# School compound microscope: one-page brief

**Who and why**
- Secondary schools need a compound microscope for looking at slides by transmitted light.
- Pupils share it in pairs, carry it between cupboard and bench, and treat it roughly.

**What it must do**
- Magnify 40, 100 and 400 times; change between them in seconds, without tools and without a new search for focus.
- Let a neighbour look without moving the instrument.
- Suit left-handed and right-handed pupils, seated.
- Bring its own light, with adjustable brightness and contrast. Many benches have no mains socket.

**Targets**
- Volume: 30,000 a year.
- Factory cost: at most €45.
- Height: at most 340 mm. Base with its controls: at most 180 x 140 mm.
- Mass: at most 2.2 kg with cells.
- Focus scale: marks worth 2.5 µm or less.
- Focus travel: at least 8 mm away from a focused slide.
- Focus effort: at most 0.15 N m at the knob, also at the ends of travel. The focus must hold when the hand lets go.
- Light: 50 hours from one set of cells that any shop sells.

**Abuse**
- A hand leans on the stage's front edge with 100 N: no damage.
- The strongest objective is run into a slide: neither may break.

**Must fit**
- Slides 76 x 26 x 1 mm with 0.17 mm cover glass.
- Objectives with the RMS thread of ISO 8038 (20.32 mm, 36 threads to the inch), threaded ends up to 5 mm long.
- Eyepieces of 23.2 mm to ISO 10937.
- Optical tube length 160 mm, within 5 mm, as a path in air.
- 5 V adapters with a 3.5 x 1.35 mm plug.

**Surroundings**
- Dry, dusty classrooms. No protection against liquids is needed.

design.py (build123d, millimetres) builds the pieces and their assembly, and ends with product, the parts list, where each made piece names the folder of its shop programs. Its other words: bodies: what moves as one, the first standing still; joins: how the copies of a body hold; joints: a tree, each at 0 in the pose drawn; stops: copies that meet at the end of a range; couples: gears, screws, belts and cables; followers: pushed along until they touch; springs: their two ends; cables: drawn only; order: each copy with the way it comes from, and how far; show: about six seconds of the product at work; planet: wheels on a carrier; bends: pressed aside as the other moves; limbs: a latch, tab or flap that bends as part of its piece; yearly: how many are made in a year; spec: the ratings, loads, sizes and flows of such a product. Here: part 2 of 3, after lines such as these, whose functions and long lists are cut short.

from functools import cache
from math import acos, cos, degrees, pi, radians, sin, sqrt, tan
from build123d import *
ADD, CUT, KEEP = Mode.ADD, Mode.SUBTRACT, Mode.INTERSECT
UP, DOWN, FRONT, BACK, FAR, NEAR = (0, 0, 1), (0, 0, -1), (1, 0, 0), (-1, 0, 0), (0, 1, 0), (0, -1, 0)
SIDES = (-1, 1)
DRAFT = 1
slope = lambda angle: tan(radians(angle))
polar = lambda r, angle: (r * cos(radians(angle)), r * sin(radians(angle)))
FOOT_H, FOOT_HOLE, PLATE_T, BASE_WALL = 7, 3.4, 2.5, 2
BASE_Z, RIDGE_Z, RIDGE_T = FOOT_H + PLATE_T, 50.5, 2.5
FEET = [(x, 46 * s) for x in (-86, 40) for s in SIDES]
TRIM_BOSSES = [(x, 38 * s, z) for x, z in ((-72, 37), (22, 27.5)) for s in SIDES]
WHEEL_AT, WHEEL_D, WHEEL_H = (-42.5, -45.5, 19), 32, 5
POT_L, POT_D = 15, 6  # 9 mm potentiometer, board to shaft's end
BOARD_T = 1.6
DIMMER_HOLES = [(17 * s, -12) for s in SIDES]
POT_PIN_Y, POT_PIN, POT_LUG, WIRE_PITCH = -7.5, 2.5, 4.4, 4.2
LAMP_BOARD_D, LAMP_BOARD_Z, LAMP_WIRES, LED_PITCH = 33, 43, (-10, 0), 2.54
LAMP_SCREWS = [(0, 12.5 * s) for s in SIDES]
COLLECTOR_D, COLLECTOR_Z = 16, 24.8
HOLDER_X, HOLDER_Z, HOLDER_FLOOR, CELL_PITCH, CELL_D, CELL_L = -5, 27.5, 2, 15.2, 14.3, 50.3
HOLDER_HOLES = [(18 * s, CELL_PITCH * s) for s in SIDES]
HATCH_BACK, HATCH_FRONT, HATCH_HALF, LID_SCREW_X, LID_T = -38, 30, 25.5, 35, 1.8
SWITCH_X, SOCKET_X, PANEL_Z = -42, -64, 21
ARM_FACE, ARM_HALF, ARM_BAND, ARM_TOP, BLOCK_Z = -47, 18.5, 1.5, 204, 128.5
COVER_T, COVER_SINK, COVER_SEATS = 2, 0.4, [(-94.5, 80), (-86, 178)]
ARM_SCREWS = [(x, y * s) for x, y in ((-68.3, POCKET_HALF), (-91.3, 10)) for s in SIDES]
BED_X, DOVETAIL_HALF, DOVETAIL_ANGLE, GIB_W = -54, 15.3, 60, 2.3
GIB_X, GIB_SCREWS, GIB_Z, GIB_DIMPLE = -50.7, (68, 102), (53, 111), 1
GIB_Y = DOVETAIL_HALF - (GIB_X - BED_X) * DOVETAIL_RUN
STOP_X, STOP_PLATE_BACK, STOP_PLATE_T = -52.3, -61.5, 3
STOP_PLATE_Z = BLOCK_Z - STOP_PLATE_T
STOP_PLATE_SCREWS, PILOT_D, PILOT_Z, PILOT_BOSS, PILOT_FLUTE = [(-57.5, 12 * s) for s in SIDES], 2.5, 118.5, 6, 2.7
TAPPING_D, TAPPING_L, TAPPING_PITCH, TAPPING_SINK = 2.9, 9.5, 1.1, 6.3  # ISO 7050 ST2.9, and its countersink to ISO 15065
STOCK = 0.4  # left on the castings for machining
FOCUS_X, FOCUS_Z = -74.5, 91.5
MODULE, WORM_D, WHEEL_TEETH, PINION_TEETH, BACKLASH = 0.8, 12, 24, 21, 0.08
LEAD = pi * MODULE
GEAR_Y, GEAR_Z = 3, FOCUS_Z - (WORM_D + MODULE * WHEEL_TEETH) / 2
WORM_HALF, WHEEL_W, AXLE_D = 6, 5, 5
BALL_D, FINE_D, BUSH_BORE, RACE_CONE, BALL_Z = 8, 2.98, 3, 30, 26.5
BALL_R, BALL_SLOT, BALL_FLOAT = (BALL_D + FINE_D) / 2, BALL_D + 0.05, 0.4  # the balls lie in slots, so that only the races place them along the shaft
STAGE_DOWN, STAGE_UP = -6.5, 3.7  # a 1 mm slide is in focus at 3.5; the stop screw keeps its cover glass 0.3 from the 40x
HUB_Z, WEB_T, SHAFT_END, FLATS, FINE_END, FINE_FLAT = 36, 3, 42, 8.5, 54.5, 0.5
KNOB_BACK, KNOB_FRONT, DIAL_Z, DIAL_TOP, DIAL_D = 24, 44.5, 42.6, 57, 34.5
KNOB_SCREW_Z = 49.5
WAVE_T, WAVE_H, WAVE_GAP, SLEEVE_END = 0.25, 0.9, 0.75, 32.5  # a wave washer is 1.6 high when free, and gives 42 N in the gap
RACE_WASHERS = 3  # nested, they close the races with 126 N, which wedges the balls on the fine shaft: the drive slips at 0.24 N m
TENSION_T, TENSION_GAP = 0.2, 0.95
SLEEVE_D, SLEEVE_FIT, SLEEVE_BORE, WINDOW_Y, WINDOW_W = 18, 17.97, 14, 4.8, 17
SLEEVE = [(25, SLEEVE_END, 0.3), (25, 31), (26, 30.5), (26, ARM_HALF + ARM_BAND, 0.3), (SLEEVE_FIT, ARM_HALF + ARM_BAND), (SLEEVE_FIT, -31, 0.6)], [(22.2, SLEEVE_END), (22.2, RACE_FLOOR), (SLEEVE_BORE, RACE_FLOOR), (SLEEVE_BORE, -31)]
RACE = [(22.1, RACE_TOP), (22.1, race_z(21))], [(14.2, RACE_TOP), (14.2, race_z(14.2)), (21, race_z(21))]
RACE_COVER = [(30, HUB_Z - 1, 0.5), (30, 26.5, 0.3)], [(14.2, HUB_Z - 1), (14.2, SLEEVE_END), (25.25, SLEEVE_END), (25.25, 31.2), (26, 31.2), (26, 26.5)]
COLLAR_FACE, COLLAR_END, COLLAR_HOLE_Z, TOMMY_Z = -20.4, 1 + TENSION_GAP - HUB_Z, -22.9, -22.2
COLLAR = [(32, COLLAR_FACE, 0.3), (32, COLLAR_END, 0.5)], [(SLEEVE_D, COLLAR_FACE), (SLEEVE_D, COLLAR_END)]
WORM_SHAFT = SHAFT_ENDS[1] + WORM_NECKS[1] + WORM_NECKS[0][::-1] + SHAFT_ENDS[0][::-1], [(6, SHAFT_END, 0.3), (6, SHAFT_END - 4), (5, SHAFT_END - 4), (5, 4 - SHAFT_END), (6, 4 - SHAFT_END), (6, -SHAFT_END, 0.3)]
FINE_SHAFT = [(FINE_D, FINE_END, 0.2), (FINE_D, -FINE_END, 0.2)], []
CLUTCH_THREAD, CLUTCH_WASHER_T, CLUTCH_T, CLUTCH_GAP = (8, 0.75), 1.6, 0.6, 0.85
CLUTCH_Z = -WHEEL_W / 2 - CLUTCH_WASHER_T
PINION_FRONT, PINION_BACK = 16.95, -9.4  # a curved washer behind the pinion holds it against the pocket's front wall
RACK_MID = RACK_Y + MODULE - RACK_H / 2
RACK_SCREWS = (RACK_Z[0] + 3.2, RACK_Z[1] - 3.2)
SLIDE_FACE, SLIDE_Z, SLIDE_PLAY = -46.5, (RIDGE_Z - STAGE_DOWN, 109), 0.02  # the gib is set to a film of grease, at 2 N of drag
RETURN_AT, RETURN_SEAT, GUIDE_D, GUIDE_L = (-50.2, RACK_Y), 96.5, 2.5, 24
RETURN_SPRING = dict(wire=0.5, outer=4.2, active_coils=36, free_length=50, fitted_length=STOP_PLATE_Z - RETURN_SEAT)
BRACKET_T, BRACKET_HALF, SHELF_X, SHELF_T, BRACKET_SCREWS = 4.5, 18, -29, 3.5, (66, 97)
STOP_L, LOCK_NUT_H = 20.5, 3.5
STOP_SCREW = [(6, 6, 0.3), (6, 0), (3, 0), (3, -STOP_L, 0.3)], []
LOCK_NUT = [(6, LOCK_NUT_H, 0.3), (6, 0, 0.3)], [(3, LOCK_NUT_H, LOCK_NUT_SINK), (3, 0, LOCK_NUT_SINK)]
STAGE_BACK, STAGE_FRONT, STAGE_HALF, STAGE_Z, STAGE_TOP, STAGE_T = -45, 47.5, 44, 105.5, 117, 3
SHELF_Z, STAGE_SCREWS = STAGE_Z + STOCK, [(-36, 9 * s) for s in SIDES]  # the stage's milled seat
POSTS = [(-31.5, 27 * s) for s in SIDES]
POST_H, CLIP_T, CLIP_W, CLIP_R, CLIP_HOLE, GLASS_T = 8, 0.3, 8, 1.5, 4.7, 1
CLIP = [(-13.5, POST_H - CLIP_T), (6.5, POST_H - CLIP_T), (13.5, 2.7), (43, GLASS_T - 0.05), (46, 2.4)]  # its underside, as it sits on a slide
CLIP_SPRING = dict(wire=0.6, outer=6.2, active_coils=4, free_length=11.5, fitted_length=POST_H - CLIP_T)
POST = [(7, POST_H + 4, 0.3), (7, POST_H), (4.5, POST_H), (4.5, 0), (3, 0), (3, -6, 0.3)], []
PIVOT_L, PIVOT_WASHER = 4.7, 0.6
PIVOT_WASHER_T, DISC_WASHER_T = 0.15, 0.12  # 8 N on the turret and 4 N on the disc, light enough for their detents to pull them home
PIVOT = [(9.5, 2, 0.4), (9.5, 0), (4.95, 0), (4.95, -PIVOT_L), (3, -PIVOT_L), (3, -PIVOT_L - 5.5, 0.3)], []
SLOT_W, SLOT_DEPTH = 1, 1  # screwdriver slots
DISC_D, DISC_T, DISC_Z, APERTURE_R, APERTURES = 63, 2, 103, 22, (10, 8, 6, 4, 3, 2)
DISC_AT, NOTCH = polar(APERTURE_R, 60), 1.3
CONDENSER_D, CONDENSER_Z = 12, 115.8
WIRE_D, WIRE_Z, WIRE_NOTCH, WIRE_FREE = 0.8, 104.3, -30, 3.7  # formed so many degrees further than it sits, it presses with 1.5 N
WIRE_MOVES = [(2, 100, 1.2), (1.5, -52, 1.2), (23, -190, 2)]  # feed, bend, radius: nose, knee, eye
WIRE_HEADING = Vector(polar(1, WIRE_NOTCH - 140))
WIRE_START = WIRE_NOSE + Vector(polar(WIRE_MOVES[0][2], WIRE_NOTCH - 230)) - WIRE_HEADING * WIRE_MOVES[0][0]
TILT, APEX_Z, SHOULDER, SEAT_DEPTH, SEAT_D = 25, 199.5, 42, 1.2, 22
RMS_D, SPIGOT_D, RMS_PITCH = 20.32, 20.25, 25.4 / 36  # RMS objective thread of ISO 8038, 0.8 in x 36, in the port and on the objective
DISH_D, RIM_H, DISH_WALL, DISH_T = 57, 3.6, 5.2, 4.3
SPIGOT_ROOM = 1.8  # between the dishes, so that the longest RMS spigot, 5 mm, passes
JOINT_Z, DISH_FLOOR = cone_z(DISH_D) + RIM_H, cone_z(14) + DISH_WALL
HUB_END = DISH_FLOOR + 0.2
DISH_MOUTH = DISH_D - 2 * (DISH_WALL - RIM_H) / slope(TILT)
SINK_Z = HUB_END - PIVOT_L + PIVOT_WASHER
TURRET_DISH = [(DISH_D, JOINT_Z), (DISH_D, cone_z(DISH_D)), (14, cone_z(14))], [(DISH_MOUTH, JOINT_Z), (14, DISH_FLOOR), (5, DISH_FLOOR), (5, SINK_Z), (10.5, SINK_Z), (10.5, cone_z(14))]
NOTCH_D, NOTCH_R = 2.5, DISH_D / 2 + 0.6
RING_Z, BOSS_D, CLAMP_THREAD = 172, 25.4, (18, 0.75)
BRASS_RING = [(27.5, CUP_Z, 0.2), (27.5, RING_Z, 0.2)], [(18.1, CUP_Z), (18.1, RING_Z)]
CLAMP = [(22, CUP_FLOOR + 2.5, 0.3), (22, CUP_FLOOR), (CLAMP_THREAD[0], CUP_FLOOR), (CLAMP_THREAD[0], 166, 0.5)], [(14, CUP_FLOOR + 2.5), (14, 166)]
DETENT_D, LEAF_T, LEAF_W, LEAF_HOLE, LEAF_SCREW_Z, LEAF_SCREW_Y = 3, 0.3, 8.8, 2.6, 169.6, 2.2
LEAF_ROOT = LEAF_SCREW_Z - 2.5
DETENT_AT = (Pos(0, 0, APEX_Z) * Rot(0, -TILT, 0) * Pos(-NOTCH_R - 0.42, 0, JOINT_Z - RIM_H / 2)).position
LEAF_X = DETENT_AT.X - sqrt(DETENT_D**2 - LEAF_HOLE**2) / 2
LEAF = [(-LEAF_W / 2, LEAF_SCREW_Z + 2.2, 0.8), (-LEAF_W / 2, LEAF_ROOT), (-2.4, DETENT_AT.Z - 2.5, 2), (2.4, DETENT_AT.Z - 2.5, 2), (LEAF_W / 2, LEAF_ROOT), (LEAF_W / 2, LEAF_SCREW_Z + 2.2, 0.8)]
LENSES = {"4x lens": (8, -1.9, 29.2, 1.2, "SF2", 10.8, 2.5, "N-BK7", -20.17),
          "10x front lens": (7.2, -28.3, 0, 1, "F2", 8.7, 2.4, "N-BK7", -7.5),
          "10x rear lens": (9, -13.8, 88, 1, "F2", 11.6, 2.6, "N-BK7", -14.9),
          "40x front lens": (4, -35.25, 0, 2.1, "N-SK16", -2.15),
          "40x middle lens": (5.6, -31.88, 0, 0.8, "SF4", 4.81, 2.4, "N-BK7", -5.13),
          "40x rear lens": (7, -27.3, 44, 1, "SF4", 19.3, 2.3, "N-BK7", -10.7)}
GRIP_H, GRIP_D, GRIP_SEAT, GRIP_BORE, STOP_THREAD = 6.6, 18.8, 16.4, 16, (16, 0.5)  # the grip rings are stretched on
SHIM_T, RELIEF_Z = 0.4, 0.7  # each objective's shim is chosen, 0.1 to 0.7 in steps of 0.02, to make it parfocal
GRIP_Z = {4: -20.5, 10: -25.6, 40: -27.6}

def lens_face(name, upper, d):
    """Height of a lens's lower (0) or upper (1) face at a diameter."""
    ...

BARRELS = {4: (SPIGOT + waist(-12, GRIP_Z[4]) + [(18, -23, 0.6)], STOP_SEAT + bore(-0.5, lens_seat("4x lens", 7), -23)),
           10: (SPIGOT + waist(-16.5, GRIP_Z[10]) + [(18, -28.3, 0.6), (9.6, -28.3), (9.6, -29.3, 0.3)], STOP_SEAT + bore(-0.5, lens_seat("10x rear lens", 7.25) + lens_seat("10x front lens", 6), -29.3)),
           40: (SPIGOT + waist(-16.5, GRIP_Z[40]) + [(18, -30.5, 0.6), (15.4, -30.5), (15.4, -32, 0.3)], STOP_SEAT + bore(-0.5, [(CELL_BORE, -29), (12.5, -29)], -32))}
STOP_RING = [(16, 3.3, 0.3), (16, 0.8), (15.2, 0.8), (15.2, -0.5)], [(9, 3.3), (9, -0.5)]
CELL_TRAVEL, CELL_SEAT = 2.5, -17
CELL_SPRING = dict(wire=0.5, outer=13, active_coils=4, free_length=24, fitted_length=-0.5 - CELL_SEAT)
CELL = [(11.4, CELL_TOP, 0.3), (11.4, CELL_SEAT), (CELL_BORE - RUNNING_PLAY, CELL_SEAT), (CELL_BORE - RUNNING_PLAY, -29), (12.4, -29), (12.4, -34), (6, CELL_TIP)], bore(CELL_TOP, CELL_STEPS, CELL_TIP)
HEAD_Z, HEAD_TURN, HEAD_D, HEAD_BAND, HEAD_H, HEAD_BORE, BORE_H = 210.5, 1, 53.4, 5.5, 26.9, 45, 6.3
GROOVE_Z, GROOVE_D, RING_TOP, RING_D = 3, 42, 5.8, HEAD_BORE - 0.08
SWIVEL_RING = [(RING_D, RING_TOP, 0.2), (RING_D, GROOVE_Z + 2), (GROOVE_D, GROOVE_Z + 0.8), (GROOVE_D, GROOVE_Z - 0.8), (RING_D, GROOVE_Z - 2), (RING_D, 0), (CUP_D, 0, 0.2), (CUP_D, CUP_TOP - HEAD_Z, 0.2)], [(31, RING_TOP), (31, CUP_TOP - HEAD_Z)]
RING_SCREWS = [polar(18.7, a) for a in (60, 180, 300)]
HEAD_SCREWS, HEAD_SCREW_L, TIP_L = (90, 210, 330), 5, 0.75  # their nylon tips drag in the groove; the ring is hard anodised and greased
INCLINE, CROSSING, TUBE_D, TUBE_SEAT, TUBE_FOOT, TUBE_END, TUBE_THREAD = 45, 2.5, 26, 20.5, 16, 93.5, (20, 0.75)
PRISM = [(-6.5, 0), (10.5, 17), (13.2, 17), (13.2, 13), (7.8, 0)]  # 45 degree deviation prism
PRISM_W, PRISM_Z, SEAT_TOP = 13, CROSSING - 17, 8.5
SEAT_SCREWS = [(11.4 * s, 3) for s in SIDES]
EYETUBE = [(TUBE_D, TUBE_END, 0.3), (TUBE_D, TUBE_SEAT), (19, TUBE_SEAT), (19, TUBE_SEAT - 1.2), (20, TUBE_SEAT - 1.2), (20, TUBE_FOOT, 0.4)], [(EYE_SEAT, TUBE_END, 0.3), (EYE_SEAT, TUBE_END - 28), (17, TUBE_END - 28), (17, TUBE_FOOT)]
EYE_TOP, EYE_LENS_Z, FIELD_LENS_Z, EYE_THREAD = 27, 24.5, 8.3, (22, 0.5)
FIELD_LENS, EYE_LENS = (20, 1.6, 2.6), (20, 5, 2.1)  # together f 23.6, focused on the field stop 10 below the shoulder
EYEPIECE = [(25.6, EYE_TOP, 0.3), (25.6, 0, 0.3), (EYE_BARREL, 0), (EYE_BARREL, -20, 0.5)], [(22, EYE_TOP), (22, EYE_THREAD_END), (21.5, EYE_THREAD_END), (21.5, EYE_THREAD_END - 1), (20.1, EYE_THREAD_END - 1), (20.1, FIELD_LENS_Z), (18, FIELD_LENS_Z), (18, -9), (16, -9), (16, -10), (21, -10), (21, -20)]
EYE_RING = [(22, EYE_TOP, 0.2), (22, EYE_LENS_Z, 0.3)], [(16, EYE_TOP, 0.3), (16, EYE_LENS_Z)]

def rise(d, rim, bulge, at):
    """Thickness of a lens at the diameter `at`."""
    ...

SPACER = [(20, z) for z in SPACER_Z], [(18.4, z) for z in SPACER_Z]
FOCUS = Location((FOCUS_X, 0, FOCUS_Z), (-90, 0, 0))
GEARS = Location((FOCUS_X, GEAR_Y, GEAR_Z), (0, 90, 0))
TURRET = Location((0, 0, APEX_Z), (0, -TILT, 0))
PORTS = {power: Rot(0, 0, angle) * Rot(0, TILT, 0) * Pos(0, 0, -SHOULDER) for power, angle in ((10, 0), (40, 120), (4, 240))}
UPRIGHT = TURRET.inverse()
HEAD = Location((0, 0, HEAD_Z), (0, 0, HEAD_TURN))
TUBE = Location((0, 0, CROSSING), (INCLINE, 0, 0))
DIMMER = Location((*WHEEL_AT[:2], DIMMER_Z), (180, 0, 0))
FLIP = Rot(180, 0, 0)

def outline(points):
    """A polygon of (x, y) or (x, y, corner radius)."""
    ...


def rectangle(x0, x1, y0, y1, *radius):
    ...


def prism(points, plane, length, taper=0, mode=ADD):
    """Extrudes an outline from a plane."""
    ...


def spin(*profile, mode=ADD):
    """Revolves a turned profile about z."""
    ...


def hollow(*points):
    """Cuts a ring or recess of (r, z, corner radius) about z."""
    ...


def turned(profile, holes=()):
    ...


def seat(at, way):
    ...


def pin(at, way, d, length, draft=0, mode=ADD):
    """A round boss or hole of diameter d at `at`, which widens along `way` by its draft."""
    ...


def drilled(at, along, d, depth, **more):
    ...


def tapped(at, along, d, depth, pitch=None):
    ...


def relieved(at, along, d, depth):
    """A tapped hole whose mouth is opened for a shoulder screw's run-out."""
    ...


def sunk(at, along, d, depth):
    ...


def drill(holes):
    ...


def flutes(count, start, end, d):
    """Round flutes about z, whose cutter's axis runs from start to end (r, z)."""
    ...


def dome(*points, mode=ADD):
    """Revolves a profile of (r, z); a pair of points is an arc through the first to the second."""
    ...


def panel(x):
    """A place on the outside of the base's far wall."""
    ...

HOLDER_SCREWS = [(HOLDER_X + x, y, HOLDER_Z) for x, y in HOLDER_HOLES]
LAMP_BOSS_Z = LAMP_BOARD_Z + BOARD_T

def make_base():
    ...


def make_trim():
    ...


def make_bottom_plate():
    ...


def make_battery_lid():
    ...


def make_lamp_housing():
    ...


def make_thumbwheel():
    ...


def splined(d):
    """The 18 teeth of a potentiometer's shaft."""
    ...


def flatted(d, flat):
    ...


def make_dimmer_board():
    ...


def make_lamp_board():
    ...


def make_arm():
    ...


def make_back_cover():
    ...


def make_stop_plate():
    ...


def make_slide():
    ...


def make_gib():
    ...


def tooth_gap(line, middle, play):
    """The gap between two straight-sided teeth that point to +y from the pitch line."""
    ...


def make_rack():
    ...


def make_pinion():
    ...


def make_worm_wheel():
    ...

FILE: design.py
def make_worm_shaft():
    path = Helix(LEAD, LEAD, WORM_D / 2)
    groove = Solid.sweep((Plane((0, 0, 0), UP, FAR) * outline(tooth_gap(WORM_D / 2, 0, BACKLASH))).face(), path, is_frenet=True)
    with BuildPart() as shaft:
        spin(*WORM_SHAFT)
        for k in range(-3, 3):
            add(Location((0, 0, GEAR_Y + k * LEAD), (0, 0, 90)) * groove, mode=CUT)
        with BuildSketch(*[Plane((0, 0, BALL_Z), UP, (*polar(1, a), 0)) for a in (0, 120, 240)]):
            SlotCenterToCenter(2 * BALL_FLOAT, BALL_SLOT)
        extrude(amount=8, mode=CUT)
        with Locations(*[(0, s * (FLATS / 2 + 1), e * (HUB_Z + 5)) for s in SIDES for e in SIDES]):
            Box(12, 2, 10, mode=CUT)
    return shaft.part


def make_fine_shaft():
    with BuildPart() as shaft:
        spin(*FINE_SHAFT)
        with Locations(*[(0, FINE_D / 2 - FINE_FLAT + 1, e * (SHAFT_END + 11)) for e in SIDES]):
            Box(4, 2, 21, mode=CUT)
    return shaft.part


def make_sleeve():
    with BuildPart() as sleeve:
        spin(*SLEEVE)
        with Locations((0, WINDOW_Y + 5, GEAR_Y)):
            Box(30, 10, WINDOW_W, mode=CUT)
    return sleeve.part


COLLAR_HOLES = [tapped((-16, 0, COLLAR_HOLE_Z), FRONT, 3, 8.5), *[drilled((*polar(16, a), TOMMY_Z), (*polar(-1, a), 0), 2, 4) for a in range(-120, 180, 60)]]


def make_tension_collar():
    return turned(COLLAR, COLLAR_HOLES)


def make_coarse_knob():
    with BuildPart() as knob:
        dome((0, KNOB_BACK), (22.3, KNOB_BACK), [(21.9, 34), (20.8, KNOB_FRONT - 0.6)], (20.2, KNOB_FRONT), (0, KNOB_FRONT))
        flutes(18, (27.3, KNOB_BACK + 1), (25, KNOB_FRONT + 1), 10)
        hollow((0, KNOB_FRONT), (DIAL_D / 2 + 0.5, KNOB_FRONT), (DIAL_D / 2 + 0.4, HUB_Z + WEB_T, 0.8), (0, HUB_Z + WEB_T))
        hollow((0, KNOB_BACK), (19.8, KNOB_BACK), (19.1, HUB_Z, 0.8), (0, HUB_Z))
        with BuildSketch(Plane.XY.offset(HUB_Z)):
            Circle(10.15 / 2)
            Rectangle(12, FLATS + 0.15, mode=KEEP)
        extrude(amount=WEB_T, mode=CUT)
        with Locations((0, 0, KNOB_FRONT)), PolarLocations(19, 4, 63):  # index ticks
            Box(4, 0.6, 0.5, mode=CUT)
    return knob.part


FINE_KNOB_HOLES = [tapped((0, 11.3, KNOB_SCREW_Z), NEAR, 2.5, 11.4)]


@cache
def fine_knob_moulding():
    face = DIAL_Z + 2
    with BuildPart() as knob:
        spin([(21.2, DIAL_TOP, 0.6), (22.8, face), (DIAL_D, face), (DIAL_D, DIAL_Z)], [])
        flutes(40, (11.75, face), (10.95, DIAL_TOP), 1.2)
        hollow((2.8, DIAL_Z), (9.3, DIAL_Z), (8.6, DIAL_TOP - 2, 0.8), (3, DIAL_TOP - 2, 0.8))
        prism(rectangle(-2.7, 2.7, 0, 9.8), Plane((0, 0, DIAL_TOP - 1.5), BACK, DOWN), DIAL_TOP - KNOB_SCREW_Z + 1.5, DRAFT)  # rib for the set screw
        extrude(Pos(0, 0, DIAL_Z) * flatted(FINE_D + 0.12, FINE_D / 2 - FINE_FLAT + 0.06), FINE_END + 0.5 - DIAL_Z, mode=CUT)
        with Locations((0, 0, face)), PolarLocations(0, 20), Locations(*[Rot(0, 0, 3.6 * k) * Pos(DIAL_D / 2 + 0.7 * (k > 0), 0) for k in range(5)]):  # 100 ticks; against the coarse knob's marks each is 0.0022 mm
            Box(5, 0.35, 0.4, mode=CUT)
    return knob.part


def make_fine_knob():
    with BuildPart() as knob:
        add(fine_knob_moulding())
        drill(FINE_KNOB_HOLES)
    return knob.part


BRACKET_HOLES = [*[sunk((SLIDE_FACE + BRACKET_T, 0, z), BACK, 3, 5) for z in BRACKET_SCREWS], *[drilled((x, y, SHELF_Z), DOWN, 4.5, 4) for x, y in STAGE_SCREWS]]


def bracket_section(stock=0):
    back, front, lip, foot = SLIDE_FACE - stock, SLIDE_FACE + BRACKET_T, STAGE_BACK - 0.1, SLIDE_Z[0] + 0.4
    return [(back, foot), (front, foot), (front, SHELF_Z - SHELF_T, 1), (SHELF_X, SHELF_Z - SHELF_T), (SHELF_X, SHELF_Z + stock), (lip, SHELF_Z + stock), (lip, SHELF_Z + 1.4), (back, SHELF_Z + 1.4)]


def make_stage_bracket():
    with BuildPart() as bracket:
        prism(bracket_section(), Plane.XZ.offset(-BRACKET_HALF), 2 * BRACKET_HALF)
        drill(BRACKET_HOLES)
    return bracket.part


# ---- stage
def slotted(profile):
    with BuildPart() as screw:
        spin(*profile)
        with Locations((0, 0, profile[0][0][1])):
            Box(12, SLOT_W, 2 * SLOT_DEPTH, mode=CUT)
    return screw.part


with BuildLine() as wire_path:
    here, way = WIRE_START, WIRE_HEADING
    for feed, bend, radius in WIRE_MOVES:
        arc = JernArc(Line(here, here + way * feed) @ 1, way, radius, bend)
        here, way = arc @ 1, arc % 1
WIRE_EYE = (round(arc.arc_center.X, 2), round(arc.arc_center.Y, 2))
PIVOT_SEAT = DISC_Z - PIVOT_WASHER + PIVOT_L
STAGE_HOLES = [*[tapped((x, y, SHELF_Z), UP, 4, 7.6) for x, y in STAGE_SCREWS], *[h for x, y in POSTS for h in relieved((x, y, STAGE_TOP), DOWN, 3, 9.5)],
               *relieved((*DISC_AT, PIVOT_SEAT), UP, 3, 6.3), tapped((*WIRE_EYE, WIRE_Z + WIRE_D / 2), UP, 3, 6.5)]


@cache
def stage_casting():
    form = lambda w: [(STAGE_BACK + w, w - STAGE_HALF, 4 - w), (STAGE_FRONT - w, w - STAGE_HALF, 9 - w), (STAGE_FRONT - w, STAGE_HALF - w, 9 - w), (STAGE_BACK + w, STAGE_HALF - w, 4 - w)]
    under = STAGE_TOP - STAGE_T
    with BuildPart() as stage:
        prism(form(0), Plane.XY.offset(STAGE_Z), STAGE_TOP + STOCK - STAGE_Z, 2)
        fillet(stage.faces().sort_by(Axis.Z)[-1].edges(), 1.2)
        prism(form(2.5), Plane.XY.offset(STAGE_Z), under - STAGE_Z, 3, CUT)
        fillet(stage.edges().filter_by_position(Axis.Z, under - 0.1, under + 0.1), 1)
        for _, y in STAGE_SCREWS:  # ribs
            prism([(y - 1, under - 5), (y + 1, under - 5), (y + 1.3, under), (y - 1.3, under)], Plane.YZ.offset(STAGE_BACK + 1), STAGE_FRONT - STAGE_BACK - 2)
            prism(rectangle(STAGE_BACK + 1, SHELF_X - 0.3, y - 1.5, y + 1.5), Plane.XY.offset(STAGE_Z), under - STAGE_Z + 1, -DRAFT)  # here they stand on the bracket
        for at, z, d in [*[(at, STAGE_Z, 7) for at in STAGE_SCREWS], *[(at, STAGE_TOP - 8, 6) for at in POSTS], (DISC_AT, DISC_Z + DISC_T, 8), (WIRE_EYE, WIRE_Z + WIRE_D / 2, 6)]:
            pin((*at, z), UP, d, under - z, 2)
        pin((*DISC_AT, PIVOT_SEAT), DOWN, 5.1, PIVOT_L, 2, CUT)
        spin([(CONDENSER_D - 1.5, STAGE_TOP + STOCK), (CONDENSER_D - 1.5, CONDENSER_Z), (CONDENSER_D + 0.25, CONDENSER_Z), (CONDENSER_D + 0.25, under)], [], mode=CUT)
    return stage.part


def make_stage():
    with BuildPart() as stage:
        add(stage_casting())
        split(bisect_by=Plane.XY.offset(STAGE_TOP), keep=Keep.BOTTOM)
        prism(rectangle(SLIDE_FACE, SHELF_X, -BRACKET_HALF - 0.5, BRACKET_HALF + 0.5), Plane.XY.offset(SHELF_Z), -1, mode=CUT)
        drill(STAGE_HOLES)
    return stage.part


DISC_HOLES = [((0, 0), 5.1), *[(polar(APERTURE_R, 240 + 60 * k), d) for k, d in enumerate(APERTURES)]]
DISC_NOTCHES, DISC_NOTCH = range(30, 390, 60), [(0, 0, 1), (3, -3), (3, 3)]


def make_aperture_disc():
    with BuildPart() as disc:
        with BuildSketch():
            Circle(DISC_D / 2)
            for at, d in DISC_HOLES:
                with Locations(at):
                    Circle(d / 2, mode=CUT)
            with PolarLocations(DISC_D / 2 - NOTCH, len(DISC_NOTCHES), DISC_NOTCHES[0]):
                add(outline(DISC_NOTCH), mode=CUT)
        extrude(amount=DISC_T)
    return disc.part


def make_disc_detent():
    with BuildPart() as detent:
        with BuildSketch(Plane(WIRE_START, z_dir=WIRE_HEADING)):
            Circle(WIRE_D / 2)
        sweep(path=wire_path.wire())
    return detent.part

def make_stage_clip():
    with BuildPart() as clip:
        with BuildSketch(Plane.XZ):
            with BuildLine():
                side = Polyline(*CLIP)
                middle = Wire(side.edges()).offset_2d(CLIP_T / 2, Kind.INTERSECTION, Side.LEFT, closed=False)
            with BuildLine(mode=Mode.PRIVATE) as line:
                add(middle)
                fillet(line.vertices().sort_by(Axis.X)[1:-1], CLIP_R + CLIP_T / 2)
            trace(line.wire(), CLIP_T)
        extrude(amount=CLIP_W / 2, both=True)
        prism(rectangle(CLIP[0][0], CLIP[-1][0] - 0.2, -CLIP_W / 2, CLIP_W / 2, 2), Plane.XY, 20, mode=KEEP)
        pin((0, 0, 0), UP, CLIP_HOLE, 20, mode=CUT)
    return clip.part


# ---- turret
def in_turret(holes):
    return [{**h, "at": list((UPRIGHT * Pos(h["at"])).position), "along": list(Vector(h["along"]).rotate(Axis.Y, TILT))} for h in holes]


FIXED_DISH_HOLES = [*relieved((0, 0, HUB_END), UP, 3, 11.5), *in_turret([tapped((0, 0, RING_Z), DOWN, CLAMP_THREAD[0], 13, CLAMP_THREAD[1]), *[tapped((LEAF_X, s * LEAF_SCREW_Y, LEAF_SCREW_Z), FRONT, 2, 3.4) for s in SIDES]])]


@cache
def light_core(side):
    """The upper (1) or lower (-1) half of the cored light hole, skewed so that it draws along the turret's axis."""
    with BuildPart() as core:
        for z, d, x in ((166.5, 13.4, 1.4 * side), (166.5 + 5.5 * side, 16.6, 0)):
            with BuildSketch(Plane.XY.offset(z)), Locations((x, 0)):
                Circle(d / 2)
        loft()
    return UPRIGHT * core.part


@cache
def fixed_dish_casting():
    top = JOINT_Z + DISH_T
    with BuildPart() as dish:
        spin([(DISH_D - 0.6, top, 0.3), (DISH_D - 0.3, JOINT_Z - STOCK)], [])
        with BuildPart(mode=Mode.PRIVATE) as boss:  # upright boss, and the pad for the leaf
            pin((0, 0, RING_Z), DOWN, BOSS_D, 16, 2)
            prism([(LEAF_X, -LEAF_W / 2), (-9, -7), (-9, 7), (LEAF_X, LEAF_W / 2)], Plane.XY.offset(RING_Z), -14)
        add((UPRIGHT * boss.part).split(Plane.XY.offset(top - 1)))
        spin([(51.6, top - 2.4), (52.4, JOINT_Z - STOCK)], [], mode=CUT)
        with BuildPart(mode=Mode.PRIVATE) as under:  # bosses for the light hole and the pivot
            pin((-14.5, 0, HUB_END), UP, 24, top - 2 - HUB_END, 2)
            pin((0, 0, top - 5.8), UP, 23, 3.8, 5)
            spin([(DISH_MOUTH + 12, JOINT_Z + SPIGOT_ROOM + 6 * slope(TILT)), (14, DISH_FLOOR + SPIGOT_ROOM)], [], mode=KEEP)
            pin((0, 0, HUB_END - STOCK), UP, 8, 8, 2)
        add(under.part)
        add([light_core(s) for s in SIDES], mode=CUT)
        with Locations(UPRIGHT):  # seat for the brass ring
            pin((0, 0, RING_Z), UP, 28, 8, 2, CUT)
        with BuildPart(mode=Mode.PRIVATE) as flat:  # it falls away under the leaf's free length
            prism([(-20, RING_Z), (LEAF_X, RING_Z), (LEAF_X, LEAF_ROOT), (LEAF_X + 1, LEAF_ROOT - 10), (-20, LEAF_ROOT - 10)], Plane.XZ.offset(-15), 30)
        add(UPRIGHT * flat.part, mode=CUT)
    return dish.part


def make_fixed_dish():
    with BuildPart() as dish:
        add(fixed_dish_casting())
        spin([(60, JOINT_Z), (60, JOINT_Z - 1)], [(51, JOINT_Z), (51, JOINT_Z - 1)], mode=CUT)
        split(bisect_by=Plane.XY.offset(HUB_END))
        drill(FIXED_DISH_HOLES)
    return dish.part


PORT_DEPTH = 6


def make_rotating_dish():
    with BuildPart() as dish:
        spin(*TURRET_DISH)
        with Locations(*PORTS.values()):
            pin((0, 0, 0), DOWN, SEAT_D, 3, mode=CUT)
            pin((0, 0, 0), UP, RMS_D, PORT_DEPTH, mode=CUT)
        with PolarLocations(NOTCH_R, 3, 180):
            pin((0, 0, JOINT_Z), DOWN, NOTCH_D, 6, mode=CUT)
    return dish.part


LEAF_HOLES = [((0, DETENT_AT.Z), LEAF_HOLE), *[((s * LEAF_SCREW_Y, LEAF_SCREW_Z), 2.2) for s in SIDES]]


def make_detent_leaf():
    with BuildPart() as leaf:
        with BuildSketch():
            add(outline(LEAF))
            for at, d in LEAF_HOLES:
                with Locations(at):
                    Circle(d / 2, mode=CUT)
        extrude(amount=LEAF_T)
    return leaf.part


def spanner_holes(profile, r, d, depth):
    return [drilled((s * r, 0, profile[0][0][1]), DOWN, d, depth) for s in SIDES]


CLAMP_HOLES, STOP_RING_HOLES, EYE_RING_HOLES = spanner_holes(CLAMP, 9, 1.5, 1.5), spanner_holes(STOP_RING, 6.1, 1.2, 1.5), spanner_holes(EYE_RING, 9.4, 1, 1.2)
COVER_HOLES = spanner_holes(RACE_COVER, 13, 1.5, 1.5)
CELL_HOLES = [drilled((*polar(6.2, a), -30.9), (*polar(-1, a), 0), 1, 3.8) for a in (0, 120, 240)]
SWIVEL_HOLES = [sunk((x, y, RING_TOP), DOWN, 2.5, 10.5) for x, y in RING_SCREWS]


def make_grip_ring():
    rows = [(GRIP_D - 0.5 * (k % 3 == 0), GRIP_H * (1 - (k // 3 + (0, 0.22, 0.78)[k % 3]) / 5)) for k in range(16)]
    with BuildPart() as grip:
        spin(rows, [(GRIP_BORE, GRIP_H), (GRIP_BORE, 0)])
        with PolarLocations(GRIP_D / 2 + 0.2, 40):
            Box(0.7, 0.7, 3 * GRIP_H, rotation=(0, 0, 45), mode=CUT)
    return grip.part


# ---- head
@cache
def head_casting():
    with BuildPart() as head:
        dome((0, -STOCK), (HEAD_D / 2, -STOCK), (HEAD_D / 2 - 0.15, HEAD_BAND), (26.1, HEAD_BAND), [(18.8, 19.1), (1, HEAD_H)], (0, HEAD_H))
        with BuildPart(mode=Mode.PRIVATE) as room:
            dome((0, -STOCK), (22.2, -STOCK), (21.9, BORE_H), [(14.4, 18.6), (1, HEAD_H - 3)], (0, HEAD_H - 3))
            prism(rectangle(-30, 30, -13, 30), Plane(TUBE).offset(TUBE_FOOT), 20, mode=CUT)
            for x, y in SEAT_SCREWS:
                pin((x, y, SEAT_TOP), UP, 5.5, 16, 2, CUT)
        add(room.part, mode=CUT)
        split(bisect_by=Plane(TUBE).offset(TUBE_SEAT + 2.3), keep=Keep.BOTTOM)
    return head.part


TUBE_HOLE = tapped((TUBE * Pos(0, 0, TUBE_SEAT)).position, -Plane(TUBE).z_dir, TUBE_THREAD[0], 6, TUBE_THREAD[1])
HEAD_HOLES = [*[tapped((x, y, SEAT_TOP), UP, 2.5, 7) for x, y in SEAT_SCREWS],
              *[tapped((*polar(HEAD_D / 2, a), GROOVE_Z), (*polar(-1, a), 0), 3, 5.3) for a in HEAD_SCREWS]]


def make_head():
    with BuildPart() as head:
        add(head_casting())
        split(bisect_by=Plane.XY)
        pin(TUBE_HOLE["at"], Plane(TUBE).z_dir, TUBE_D + 0.3, 5, mode=CUT)
        pin((0, 0, 0), UP, HEAD_BORE, BORE_H, mode=CUT)
        drill([TUBE_HOLE, *HEAD_HOLES])
    return head.part


SEAT_FLOOR = PRISM_Z - 1.6


def seat_block(half):
    """A section, mirrored about the middle, between the seat's drafted ends."""
    with BuildPart() as block:
        prism(half + [(-x, z) for x, z in half[::-1]], Plane.XZ.offset(-12), 24)
        prism(rectangle(-20, 20, -10.4, 8.4), Plane((0, 0, SEAT_TOP), FRONT, DOWN), SEAT_TOP - SEAT_FLOOR, 0.6, KEEP)
    return block.part


def seat_room():
    return seat_block([(PRISM_W / 2 + 0.12, PRISM_Z), (PRISM_W / 2 + 0.37, SEAT_TOP)])


def make_prism_seat():
    with BuildPart() as cradle:
        add(seat_block([(14.6, SEAT_TOP), (14.5, SEAT_TOP - 2), (8.4, SEAT_TOP - 2), (8.1, SEAT_FLOOR)]))
        add(seat_room(), mode=CUT)
        pin((0, 0, SEAT_FLOOR), UP, 11.5, 2, mode=CUT)
        for x, y in SEAT_SCREWS:
            pin((x, y, SEAT_TOP), DOWN, 2.8, 2, mode=CUT)
    return cradle.part


# ---- turned pieces and springs
def make_race():
    return turned(RACE)


def make_race_cover():
    return turned(RACE_COVER, COVER_HOLES)


def make_stop_screw():  # its head is knurled
    return turned(STOP_SCREW)


def make_lock_nut():  # knurled
    return turned(LOCK_NUT)


def make_clip_post():
    return slotted(POST)


def make_pivot_screw():
    return slotted(PIVOT)


def coil(spring):
    return ring(spring["outer"], spring["outer"] - 2 * spring["wire"], spring["fitted_length"])


def make_clip_spring():
    return coil(CLIP_SPRING)


def make_cell_spring():
    return coil(CELL_SPRING)


def make_return_spring():
    return coil(RETURN_SPRING)


def make_brass_ring():
    return turned(BRASS_RING)


def make_clamping_sleeve():
    return turned(CLAMP, CLAMP_HOLES)


def make_barrel(power):
    return turned(BARRELS[power])


def make_stop_ring():
    return turned(STOP_RING, STOP_RING_HOLES)


def make_lens_cell():
    return turned(CELL, CELL_HOLES)


def make_swivel_ring():
    return turned(SWIVEL_RING, SWIVEL_HOLES)


def make_eyetube():
    return turned(EYETUBE)


def make_eyepiece_body():
    return turned(EYEPIECE)


def make_lens_spacer():
    return turned(SPACER)


def make_eye_ring():
    return turned(EYE_RING, EYE_RING_HOLES)


# ---- bought parts
def ring(outer, inner, height):
    return turned(([(outer, height), (outer, 0)], [(inner, height), (inner, 0)] if inner else []))


@cache
def screw(kind, d, length):
    head, high = {2: (4, 1.6), 2.5: (5, 2.1), 2.9: (5.5, 2.4), 3: (5.6, 2.4), 4: (7, 4)}[d]
    top = {"pan": [(head, high, 0.4 * high), (head, 0), (d, 0)], "cap": [(head, high, 0.35), (head, 0), (d, 0)], "sunk": [(2.24 * d, 0), (d, -0.62 * d)], "set": [(d, 0)],
           "sunk tapping": [(head, 0), (head, (head - TAPPING_SINK) / 2), (d, (d - TAPPING_SINK) / 2)]}[kind]
    with BuildPart() as piece:
        spin(top + [(d, -length, 0.12 * d)], [])
        with BuildSketch(Plane.XY.offset(top[0][1])):
            if kind in ("pan", "sunk tapping"):
                with PolarLocations(0, 2, angular_range=180):
                    Rectangle(d, 0.22 * d)
            else:
                RegularPolygon(0.3 * d, 6)
        extrude(amount=-0.45 * d, mode=CUT)
    return piece.part


def lens(d, rim, bulge):
    with BuildPart() as glass:
        dome((0, 0), (d / 2, 0), (d / 2, rim), [(d / 4, rise(d, rim, bulge, d / 2)), (0, rim + bulge)])
    return glass.part


def make_prism():
    with BuildPart() as glass:
        prism(PRISM, Plane.YZ.offset(-PRISM_W / 2), PRISM_W)
    return glass.part


def spring_washer(inner, outer, thickness, height, waves):
    wave = (height - thickness) / 2
    edge = lambda r: Edge.make_spline([(*polar(r, a), wave + wave * cos(radians(waves * a))) for a in range(0, 360, 10)], periodic=True)
    with BuildPart() as washer:
        extrude(Face.make_surface_from_curves(edge(inner / 2), edge(outer / 2)), thickness, UP)
    return washer.part


def make_wave_washer():
    return spring_washer(15.2, 22, WAVE_T, WAVE_H, 3)


def make_tension_washer():
    return spring_washer(15.2, 22, TENSION_T, TENSION_GAP + 0.15, 3)


def make_pivot_washer(thickness):
    return spring_washer(5.3, 10, thickness, PIVOT_WASHER + 0.15, 2)


def make_clutch_spring():  # 1.05 high when free
    return turned(([(8.2, CLUTCH_GAP), (16, CLUTCH_T), (16, 0)], [(8.2, CLUTCH_GAP), (8.2, CLUTCH_GAP - CLUTCH_T), (16, 0)]))


def make_tipped_screw(length):
    with BuildPart() as piece:
        spin([(3, length, 0.3), (3, TIP_L, 0.3), (1.5, TIP_L), (1.5, 0, 0.1)], [])
        with BuildSketch(Plane.XY.offset(length)):
            RegularPolygon(0.75, 6, major_radius=False)
        extrude(amount=-1.2, mode=CUT)
    return piece.part


def make_round_nut():
    with BuildPart() as nut:
        spin([(14, 2.5, 0.3), (14, 0)], [(10, 2.5), (10, 0)])
        with Locations((0, 0, 2.5)):
            Box(15, 1.5, 2, mode=CUT)
    return nut.part


def make_foot():
    return turned(([(13, 0), (10.5, -FOOT_H, 0.8)], [(3.3, 0), (3.3, -2.5), (6.8, -2.5), (6.8, -FOOT_H)]))


def make_led():
    with BuildPart() as led:
        dome((0, 0), (2.9, 0), (2.9, 1), (2.5, 1), (2.5, 6.1), [(1.77, 7.87), (0, 8.6)])
        with GridLocations(LED_PITCH, 0, 2, 1):
            Box(0.5, 0.5, 4, align=(Align.CENTER, Align.CENTER, Align.MAX))
    return led.part


def make_potentiometer():
    with BuildPart() as body:
        prism(rectangle(-4.9, 4.9, -8, 5, 0.5), Plane.XY, 6.8)
        pin((0, 0, 3), UP, 6.1, 4, mode=CUT)
        with Locations(*[(k * POT_PIN, POT_PIN_Y) for k in (-1, 0, 1)], *[(s * POT_LUG, -0.5) for s in SIDES]):
            Box(0.7, 0.5, 3, align=(Align.CENTER, Align.CENTER, Align.MAX))
    return body.part


def make_potentiometer_shaft():
    with BuildPart() as shaft:
        pin((0, 0, 3.1), UP, POT_D, POT_L - WHEEL_H - 3.1)
        extrude(Pos(0, 0, POT_L - WHEEL_H) * splined(POT_D), WHEEL_H)
        prism(rectangle(-0.5, 0.5, -4, 4), Plane.XY.offset(POT_L - 6), 6, mode=CUT)  # the halves spring out into the wheel
    return shaft.part


CELL_PLACES = [Location((22.7 * way, CELL_PITCH * k, HOLDER_FLOOR + CELL_D / 2 + 0.05), (0, -90 * way, 0)) for k, way in ((-1, 1), (0, -1), (1, 1))]


def make_battery_holder():
    with BuildPart() as tray:
        prism(rectangle(-29, 29, -24, 24, 1), Plane.XY, 16)
        prism(rectangle(-27.8, 27.8, -22.8, 22.8), Plane.XY.offset(HOLDER_FLOOR), 15, mode=CUT)
        prism(rectangle(-14, 14, -30, 30), Plane.XY.offset(9), 10, mode=CUT)  # room for fingers
        drill([sunk((x, -y, HOLDER_FLOOR), DOWN, 3, HOLDER_FLOOR) for x, y in HOLDER_HOLES])
        with Locations(*CELL_PLACES):  # spring and plate of each cell
            pin((0, 0, 0), DOWN, 4, 5.1, 20)
            pin((0, 0, CELL_L), UP, 8, 0.2)
    return tray.part


def make_cell():
    return turned(([(5.1, CELL_L), (5.1, CELL_L - 1.2), (CELL_D, CELL_L - 1.2, 0.4), (CELL_D, 0, 0.4)], []))


def make_switch_housing():
    with BuildPart() as housing:
        prism(rectangle(-7.5, 7.5, -5.25, 5.25, 1), Plane.XY, 1.5)
        prism(rectangle(-6.6, 6.6, -4.1, 4.1), Plane.XY.offset(-10.5), 10.5)
        prism([(s * x, z) for s in SIDES for x, z in ((6.55, -1.1), (7.3, -2.6), (6.55, -6.8))[::s]], Plane.XZ.offset(-1.9), 3.8)  # snap wedges
        prism(rectangle(-5.6, 5.6, -3.4, 3.4), Plane.XY.offset(-4), 6, mode=CUT)
        pin((0, -3.85, 0.75), FAR, 1.3, 7.7, mode=CUT)
        with Locations((0, 0, -13.5), (5, 0, -13.5)):
            Box(0.8, 2.8, 6)
    return housing.part


def make_switch_rocker():
    with BuildPart() as rocker:
        prism([(0, 1.05), (5.1, 2.05), (5.1, -2), (-5.1, -2), (-5.1, 2.05)], Plane.XZ.offset(-3.25), 6.5)
        pin((0, -4, 0), FAR, 10.9, 8, mode=KEEP)
        pin((0, -3.8, 0), FAR, 1.2, 7.6)
    return rocker.part


SOCKET_TAGS = {"centre": (0, 0), "sleeve": (0, -2.6), "break": (0, 2.6)}


def make_socket():
    with BuildPart() as socket:
        spin([(10.2, 1.5, 0.5), (10.2, 0), (8, 0), (8, -12)], [(3.9, 1.5), (3.9, -7.5), (1.3, -7.5), (1.3, 0.5), (0, 0.5), (0, -12)])
        with Locations(*[(*at, -14.5) for at in SOCKET_TAGS.values()]):
            Box(1.6, 0.3, 5)
    return socket.part


def nut(d, flats, high):
    with BuildPart() as piece:
        with BuildSketch():
            RegularPolygon(flats / 2, 6, major_radius=False)
            Circle(d / 2, mode=CUT)
        extrude(amount=high)
    return piece.part

HOLDER = Location((HOLDER_X, 0, HOLDER_Z), (180, 0, 0))
EYE = HEAD * TUBE * Pos(0, 0, TUBE_END)
OBJECTIVE = {power: TURRET * port for power, port in PORTS.items()}
BALLS = {k + 1: FOCUS * Rot(0, 0, 120 * k) * Pos(BALL_R, 0, BALL_Z) for k in range(3)}
KNOBS = (FOCUS, FOCUS * Rot(0, 180, 0))
PIVOTS = (Location((*DISC_AT, DISC_Z - PIVOT_WASHER)) * FLIP, TURRET * Pos(0, 0, SINK_Z - PIVOT_WASHER) * FLIP)
LEAF_PLANE = Plane.YZ.offset(LEAF_X - LEAF_T)


def objective_lens(name):
    d, _, lower_radius, *_ = LENSES[name]
    at = lambda upper, share: (share * d / 2, lens_face(name, upper, share * d))
    with BuildPart() as glass:
        dome(at(0, 0), [at(0, 0.5), at(0, 1)] if lower_radius else at(0, 1), at(1, 1), [at(1, 0.5), at(1, 0)])
    return OBJECTIVE[int(name.split("x")[0])] * glass.part


if __name__ == "__main__":
    coarse_knob, fine_knob, wave_washer, grip_ring, stop_ring = make_coarse_knob(), make_fine_knob(), make_wave_washer(), make_grip_ring(), make_stop_ring()
    clip, pivot = make_stage_clip(), make_pivot_screw()
    assembly = Compound(children=[
        Location() * make_base(),  # Base-1
        Location() * make_trim(),  # Trim-1
        *[seat((x, y, z - 2), DOWN) * screw("pan", 2.9, 9.5) for x, y, z in TRIM_BOSSES],  # Trim screw
        Pos(0, 0, FOOT_H) * make_bottom_plate(),  # Bottom plate-1
        *[Pos(x, y, FOOT_H) * make_foot() for x, y in FEET],  # Foot
        *[seat((x, y, FOOT_H - 2.5), DOWN) * screw("pan", 3, 10) for x, y in FEET],  # Foot screw
        Pos(0, 0, FOOT_H) * make_battery_lid(),  # Battery lid-1
        seat((LID_SCREW_X, 0, FOOT_H - LID_T), DOWN) * screw("pan", 2.5, 5),  # Lid screw-1
        HOLDER * make_battery_holder(),  # Battery holder-1
        *[seat((x, y, z - HOLDER_FLOOR + 0.05), DOWN) * screw("sunk", 3, 8) for x, y, z in HOLDER_SCREWS],  # Holder screw
        *[HOLDER * place * make_cell() for place in CELL_PLACES],  # Cell
        panel(SWITCH_X) * make_switch_housing(),  # Switch housing-1
        panel(SWITCH_X) * Location((0, 0, 0.75), (0, -11, 0)) * make_switch_rocker(),  # Switch rocker-1
        panel(SOCKET_X) * make_socket(),  # Power socket-1
        panel(SOCKET_X) * Pos(0, 0, -BASE_WALL - 2) * nut(8, 10, 2),  # Socket nut-1
        DIMMER * make_dimmer_board(),  # Dimmer board-1
        DIMMER * Pos(0, 0, BOARD_T) * make_potentiometer(),  # Potentiometer-1
        DIMMER * Pos(0, 0, BOARD_T) * make_potentiometer_shaft(),  # Potentiometer shaft-1
        DIMMER * Pos(0, 0, BOARD_T + POT_L - WHEEL_H) * make_thumbwheel(),  # Thumbwheel-1
        *[DIMMER * Pos(x, y, BOARD_T) * screw("pan", 2.5, 5) for x, y in DIMMER_HOLES],  # Dimmer screw
        Pos(0, 0, LAMP_BOARD_Z) * make_lamp_board(),  # Lamp board-1
        Pos(0, 0, LAMP_BOSS_Z) * make_led(),  # LED-1
        Pos(0, 0, RIDGE_Z) * make_lamp_housing(),  # Lamp housing-1
        Pos(0, 0, RIDGE_Z + COLLECTOR_Z) * FLIP * lens(COLLECTOR_D, 1.5, 3.8),  # Collector lens-1
        *[seat((x, y, LAMP_BOARD_Z), DOWN) * screw("pan", 2.9, 16) for x, y in LAMP_SCREWS],  # Lamp screw
        Location() * make_arm(),  # Arm-1
        *[seat((x, y, RIDGE_Z - RIDGE_T), DOWN) * screw("cap", 4, 10) for x, y in ARM_SCREWS],  # Arm screw
        Location() * make_back_cover(),  # Back cover-1
        *[seat((x - COVER_T, 0, z), BACK) * screw("pan", 2.5, 6) for x, z in COVER_SEATS],  # Cover screw
        FOCUS * make_sleeve(),  # Sleeve-1
        seat((FOCUS_X - SLEEVE_FIT / 2 - 6, 0, FOCUS_Z), BACK) * screw("set", 4, 6),  # Sleeve screw-1
        FOCUS * make_worm_shaft(),  # Worm shaft-1
        *[place * Pos(0, 0, SHAFT_END - 4) * ring(6.03, BUSH_BORE, 4) for place in KNOBS],  # Shaft bush
        FOCUS * make_fine_shaft(),  # Fine shaft-1
        *[place * Rot(0, 90, 0) * Sphere(BALL_D / 2) for place in BALLS.values()],  # Drive ball
        *[place * make_race() for place in (FOCUS * Pos(0, 0, 2 * BALL_Z) * FLIP, FOCUS)],  # Race
        *[FOCUS * Pos(0, 0, SLEEVE_END - WAVE_H - k * WAVE_T) * wave_washer for k in range(RACE_WASHERS)],  # Wave washer
        FOCUS * Pos(0, 0, 1 - HUB_Z) * make_tension_washer(),  # Tension washer-1
        FOCUS * make_race_cover(),  # Race cover-1
        FOCUS * make_tension_collar(),  # Tension collar-1
        FOCUS * seat((-SLEEVE_FIT / 2, 0, COLLAR_HOLE_Z), BACK) * make_tipped_screw(6),  # Collar screw-1
        *[place * Pos(0, 0, HUB_Z - 1) * ring(22, 14.2, 1) for place in KNOBS],  # Thrust washer
        *[place * coarse_knob for place in KNOBS],  # Coarse knob
        *[place * Pos(0, 0, HUB_Z + WEB_T) * make_round_nut() for place in KNOBS],  # Knob nut
        *[place * Pos(0, 0, SHAFT_END + 0.05) * ring(7, 3.2, 0.5) for place in KNOBS],  # Fine washer
        *[place * fine_knob for place in KNOBS],  # Fine knob
        *[place * seat((0, FINE_D / 2 - FINE_FLAT + 8, KNOB_SCREW_Z), FAR) * screw("set", 2.5, 8) for place in KNOBS],  # Knob screw
        GEARS * Rot(0, 0, -90) * make_pinion(),  # Pinion-1
        GEARS * make_worm_wheel(),  # Worm wheel-1
        GEARS * Pos(0, 0, CLUTCH_Z) * ring(16, 8.4, CLUTCH_WASHER_T),  # Clutch washer-1
        GEARS * Pos(0, 0, CLUTCH_Z) * FLIP * make_clutch_spring(),  # Clutch spring-1
        GEARS * Pos(0, 0, CLUTCH_Z - CLUTCH_GAP) * FLIP * nut(8, 13, 4),  # Clutch nut-1
        seat((BED_X - 0.3, GEAR_Y, GEAR_Z), BACK) * ring(AXLE_D, 0, 35),  # Axle-1
        Location() * make_rack(),  # Rack-1
        Location() * make_slide(),  # Slide-1
        *[seat((SLIDE_FACE - 0.05, RACK_MID, z), FRONT) * screw("sunk", 2.5, 12) for z in RACK_SCREWS],  # Rack screw
        Location() * make_gib(),  # Gib-1
        *[seat((GIB_X, GIB_Y - GIB_DIMPLE + 0.95 / slope(59) + 8, z), FAR) * screw("set", 2.5, 8) for z in GIB_SCREWS],  # Gib screw
        *[seat((GIB_X, ARM_HALF, z), FAR) * nut(2.5, 5, 2) for z in GIB_SCREWS],  # Gib nut
        Pos(0, 0, STOP_PLATE_Z) * make_stop_plate(),  # Stop plate-1
        Pos(*RETURN_AT, BLOCK_Z - GUIDE_L) * ring(GUIDE_D, 0, GUIDE_L),  # Guide pin-1
        Pos(*RETURN_AT, RETURN_SEAT) * make_return_spring(),  # Return spring-1
        *[Pos(x, y, BLOCK_Z) * screw("sunk tapping", TAPPING_D, TAPPING_L) for x, y in STOP_PLATE_SCREWS],  # Plate screw
        Pos(STOP_X, 0, SLIDE_Z[1] + STAGE_UP + STOP_L) * make_stop_screw(),  # Stop screw-1
        Pos(STOP_X, 0, BLOCK_Z) * make_lock_nut(),  # Lock nut-1
        Location() * make_stage_bracket(),  # Stage bracket-1
        *[seat((SLIDE_FACE + BRACKET_T - 0.05, 0, z), FRONT) * screw("sunk", 3, 10) for z in BRACKET_SCREWS],  # Bracket screw
        Location() * make_stage(),  # Stage-1
        *[seat((x, y, SHELF_Z - SHELF_T), DOWN) * screw("cap", 4, 10) for x, y in STAGE_SCREWS],  # Stage screw
        Pos(0, 0, CONDENSER_Z) * FLIP * lens(CONDENSER_D, 2, 3.8),  # Condenser lens-1
        Pos(*DISC_AT, DISC_Z) * make_aperture_disc(),  # Aperture disc-1
        *[place * pivot for place in PIVOTS],  # Pivot screw
        *[place * Pos(0, 0, -PIVOT_WASHER) * make_pivot_washer(PIVOT_WASHER_T) for place in (GEARS * Pos(0, 0, PINION_BACK), PIVOTS[1])],  # Pivot washer
        PIVOTS[0] * Pos(0, 0, -PIVOT_WASHER) * make_pivot_washer(DISC_WASHER_T),  # Disc washer-1
        Location() * make_disc_detent(),  # Disc detent-1
        seat((*WIRE_EYE, WIRE_Z - WIRE_D / 2), DOWN) * screw("pan", 3, 6),  # Detent screw-1
        *[Pos(x, y, STAGE_TOP) * clip for x, y in POSTS],  # Stage clip
        *[Pos(x, y, STAGE_TOP) * make_clip_spring() for x, y in POSTS],  # Clip spring
        *[Pos(x, y, STAGE_TOP) * make_clip_post() for x, y in POSTS],  # Clip post
        Pos(0, 0, STAGE_TOP + GLASS_T / 2) * Box(26, 76, GLASS_T),  # Glass slide-1
        Location() * make_brass_ring(),  # Brass ring-1
        Location() * make_clamping_sleeve(),  # Clamping sleeve-1
        TURRET * make_fixed_dish(),  # Fixed dish-1
        TURRET * make_rotating_dish(),  # Rotating dish-1
        LEAF_PLANE.location * make_detent_leaf(),  # Detent leaf-1
        Pos(DETENT_AT) * Sphere(DETENT_D / 2),  # Detent ball-1
        *[seat((LEAF_X - LEAF_T, s * LEAF_SCREW_Y, LEAF_SCREW_Z), BACK) * screw("pan", 2, 3) for s in SIDES],  # Leaf screw
        OBJECTIVE[4] * make_barrel(4),  # 4x barrel-1
        OBJECTIVE[10] * make_barrel(10),  # 10x barrel-1
        OBJECTIVE[40] * make_barrel(40),  # 40x barrel-1
        *[OBJECTIVE[power] * Pos(0, 0, z) * grip_ring for power, z in GRIP_Z.items()],  # Grip ring
        *[place * Pos(0, 0, -SHIM_T) * ring(SEAT_D - 0.2, 20.4, SHIM_T) for place in OBJECTIVE.values()],  # Parfocal shim
        *[OBJECTIVE[power] * stop_ring for power in GRIP_Z],  # Stop ring
        OBJECTIVE[40] * make_lens_cell(),  # Lens cell-1
        OBJECTIVE[40] * Pos(0, 0, CELL_SEAT) * make_cell_spring(),  # Cell spring-1
        objective_lens("4x lens"),  # 4x lens-1
        objective_lens("10x front lens"),  # 10x front lens-1
        objective_lens("10x rear lens"),  # 10x rear lens-1
        objective_lens("40x front lens"),  # 40x front lens-1
        objective_lens("40x middle lens"),  # 40x middle lens-1
        objective_lens("40x rear lens"),  # 40x rear lens-1
        Pos(0, 0, HEAD_Z) * make_swivel_ring(),  # Swivel ring-1
        *[Pos(x, y, HEAD_Z + RING_TOP - 0.05) * screw("sunk", 2.5, 16) for x, y in RING_SCREWS],  # Ring screw
        HEAD * make_head(),  # Head-1
        *[HEAD * seat((*polar(GROOVE_D / 2, a), GROOVE_Z), (*polar(1, a), 0)) * make_tipped_screw(HEAD_SCREW_L) for a in HEAD_SCREWS],  # Head screw
        HEAD * make_prism_seat(),  # Prism seat-1
        *[HEAD * seat((x, y, SEAT_TOP - 2), DOWN) * screw("pan", 2.5, 8) for x, y in SEAT_SCREWS],  # Seat screw
        HEAD * Pos(0, 0, PRISM_Z) * make_prism(),  # Prism-1
        HEAD * TUBE * make_eyetube(),  # Eyetube-1
        EYE * make_eyepiece_body(),  # Eyepiece body-1
        EYE * Pos(0, 0, FIELD_LENS_Z) * lens(*FIELD_LENS),  # Field lens-1
        EYE * make_lens_spacer(),  # Lens spacer-1
        EYE * Pos(0, 0, EYE_LENS_Z) * FLIP * lens(*EYE_LENS),  # Eye lens-1
        EYE * make_eye_ring(),  # Eye ring-1
    ])


# ---- the product
def copies(name, count):
    return [f"{name}-{k + 1}" for k in range(count)]


def made(name, material, finish, **more):
    return {name: dict(folder=name.lower().replace(" ", "_"), material=material, finish=finish, **more)}


def unit(name, bought, material, finish, grams, **more):
    return {name: dict(bought=bought, material=material, finish=finish, grams=grams, **more)}


def thread(male, size, z0, z1, place=Location()):
    return dict(male=male, d=size[0], pitch=size[1], **{"from": list((place * Pos(0, 0, z0)).position), "to": list((place * Pos(0, 0, z1)).position)})
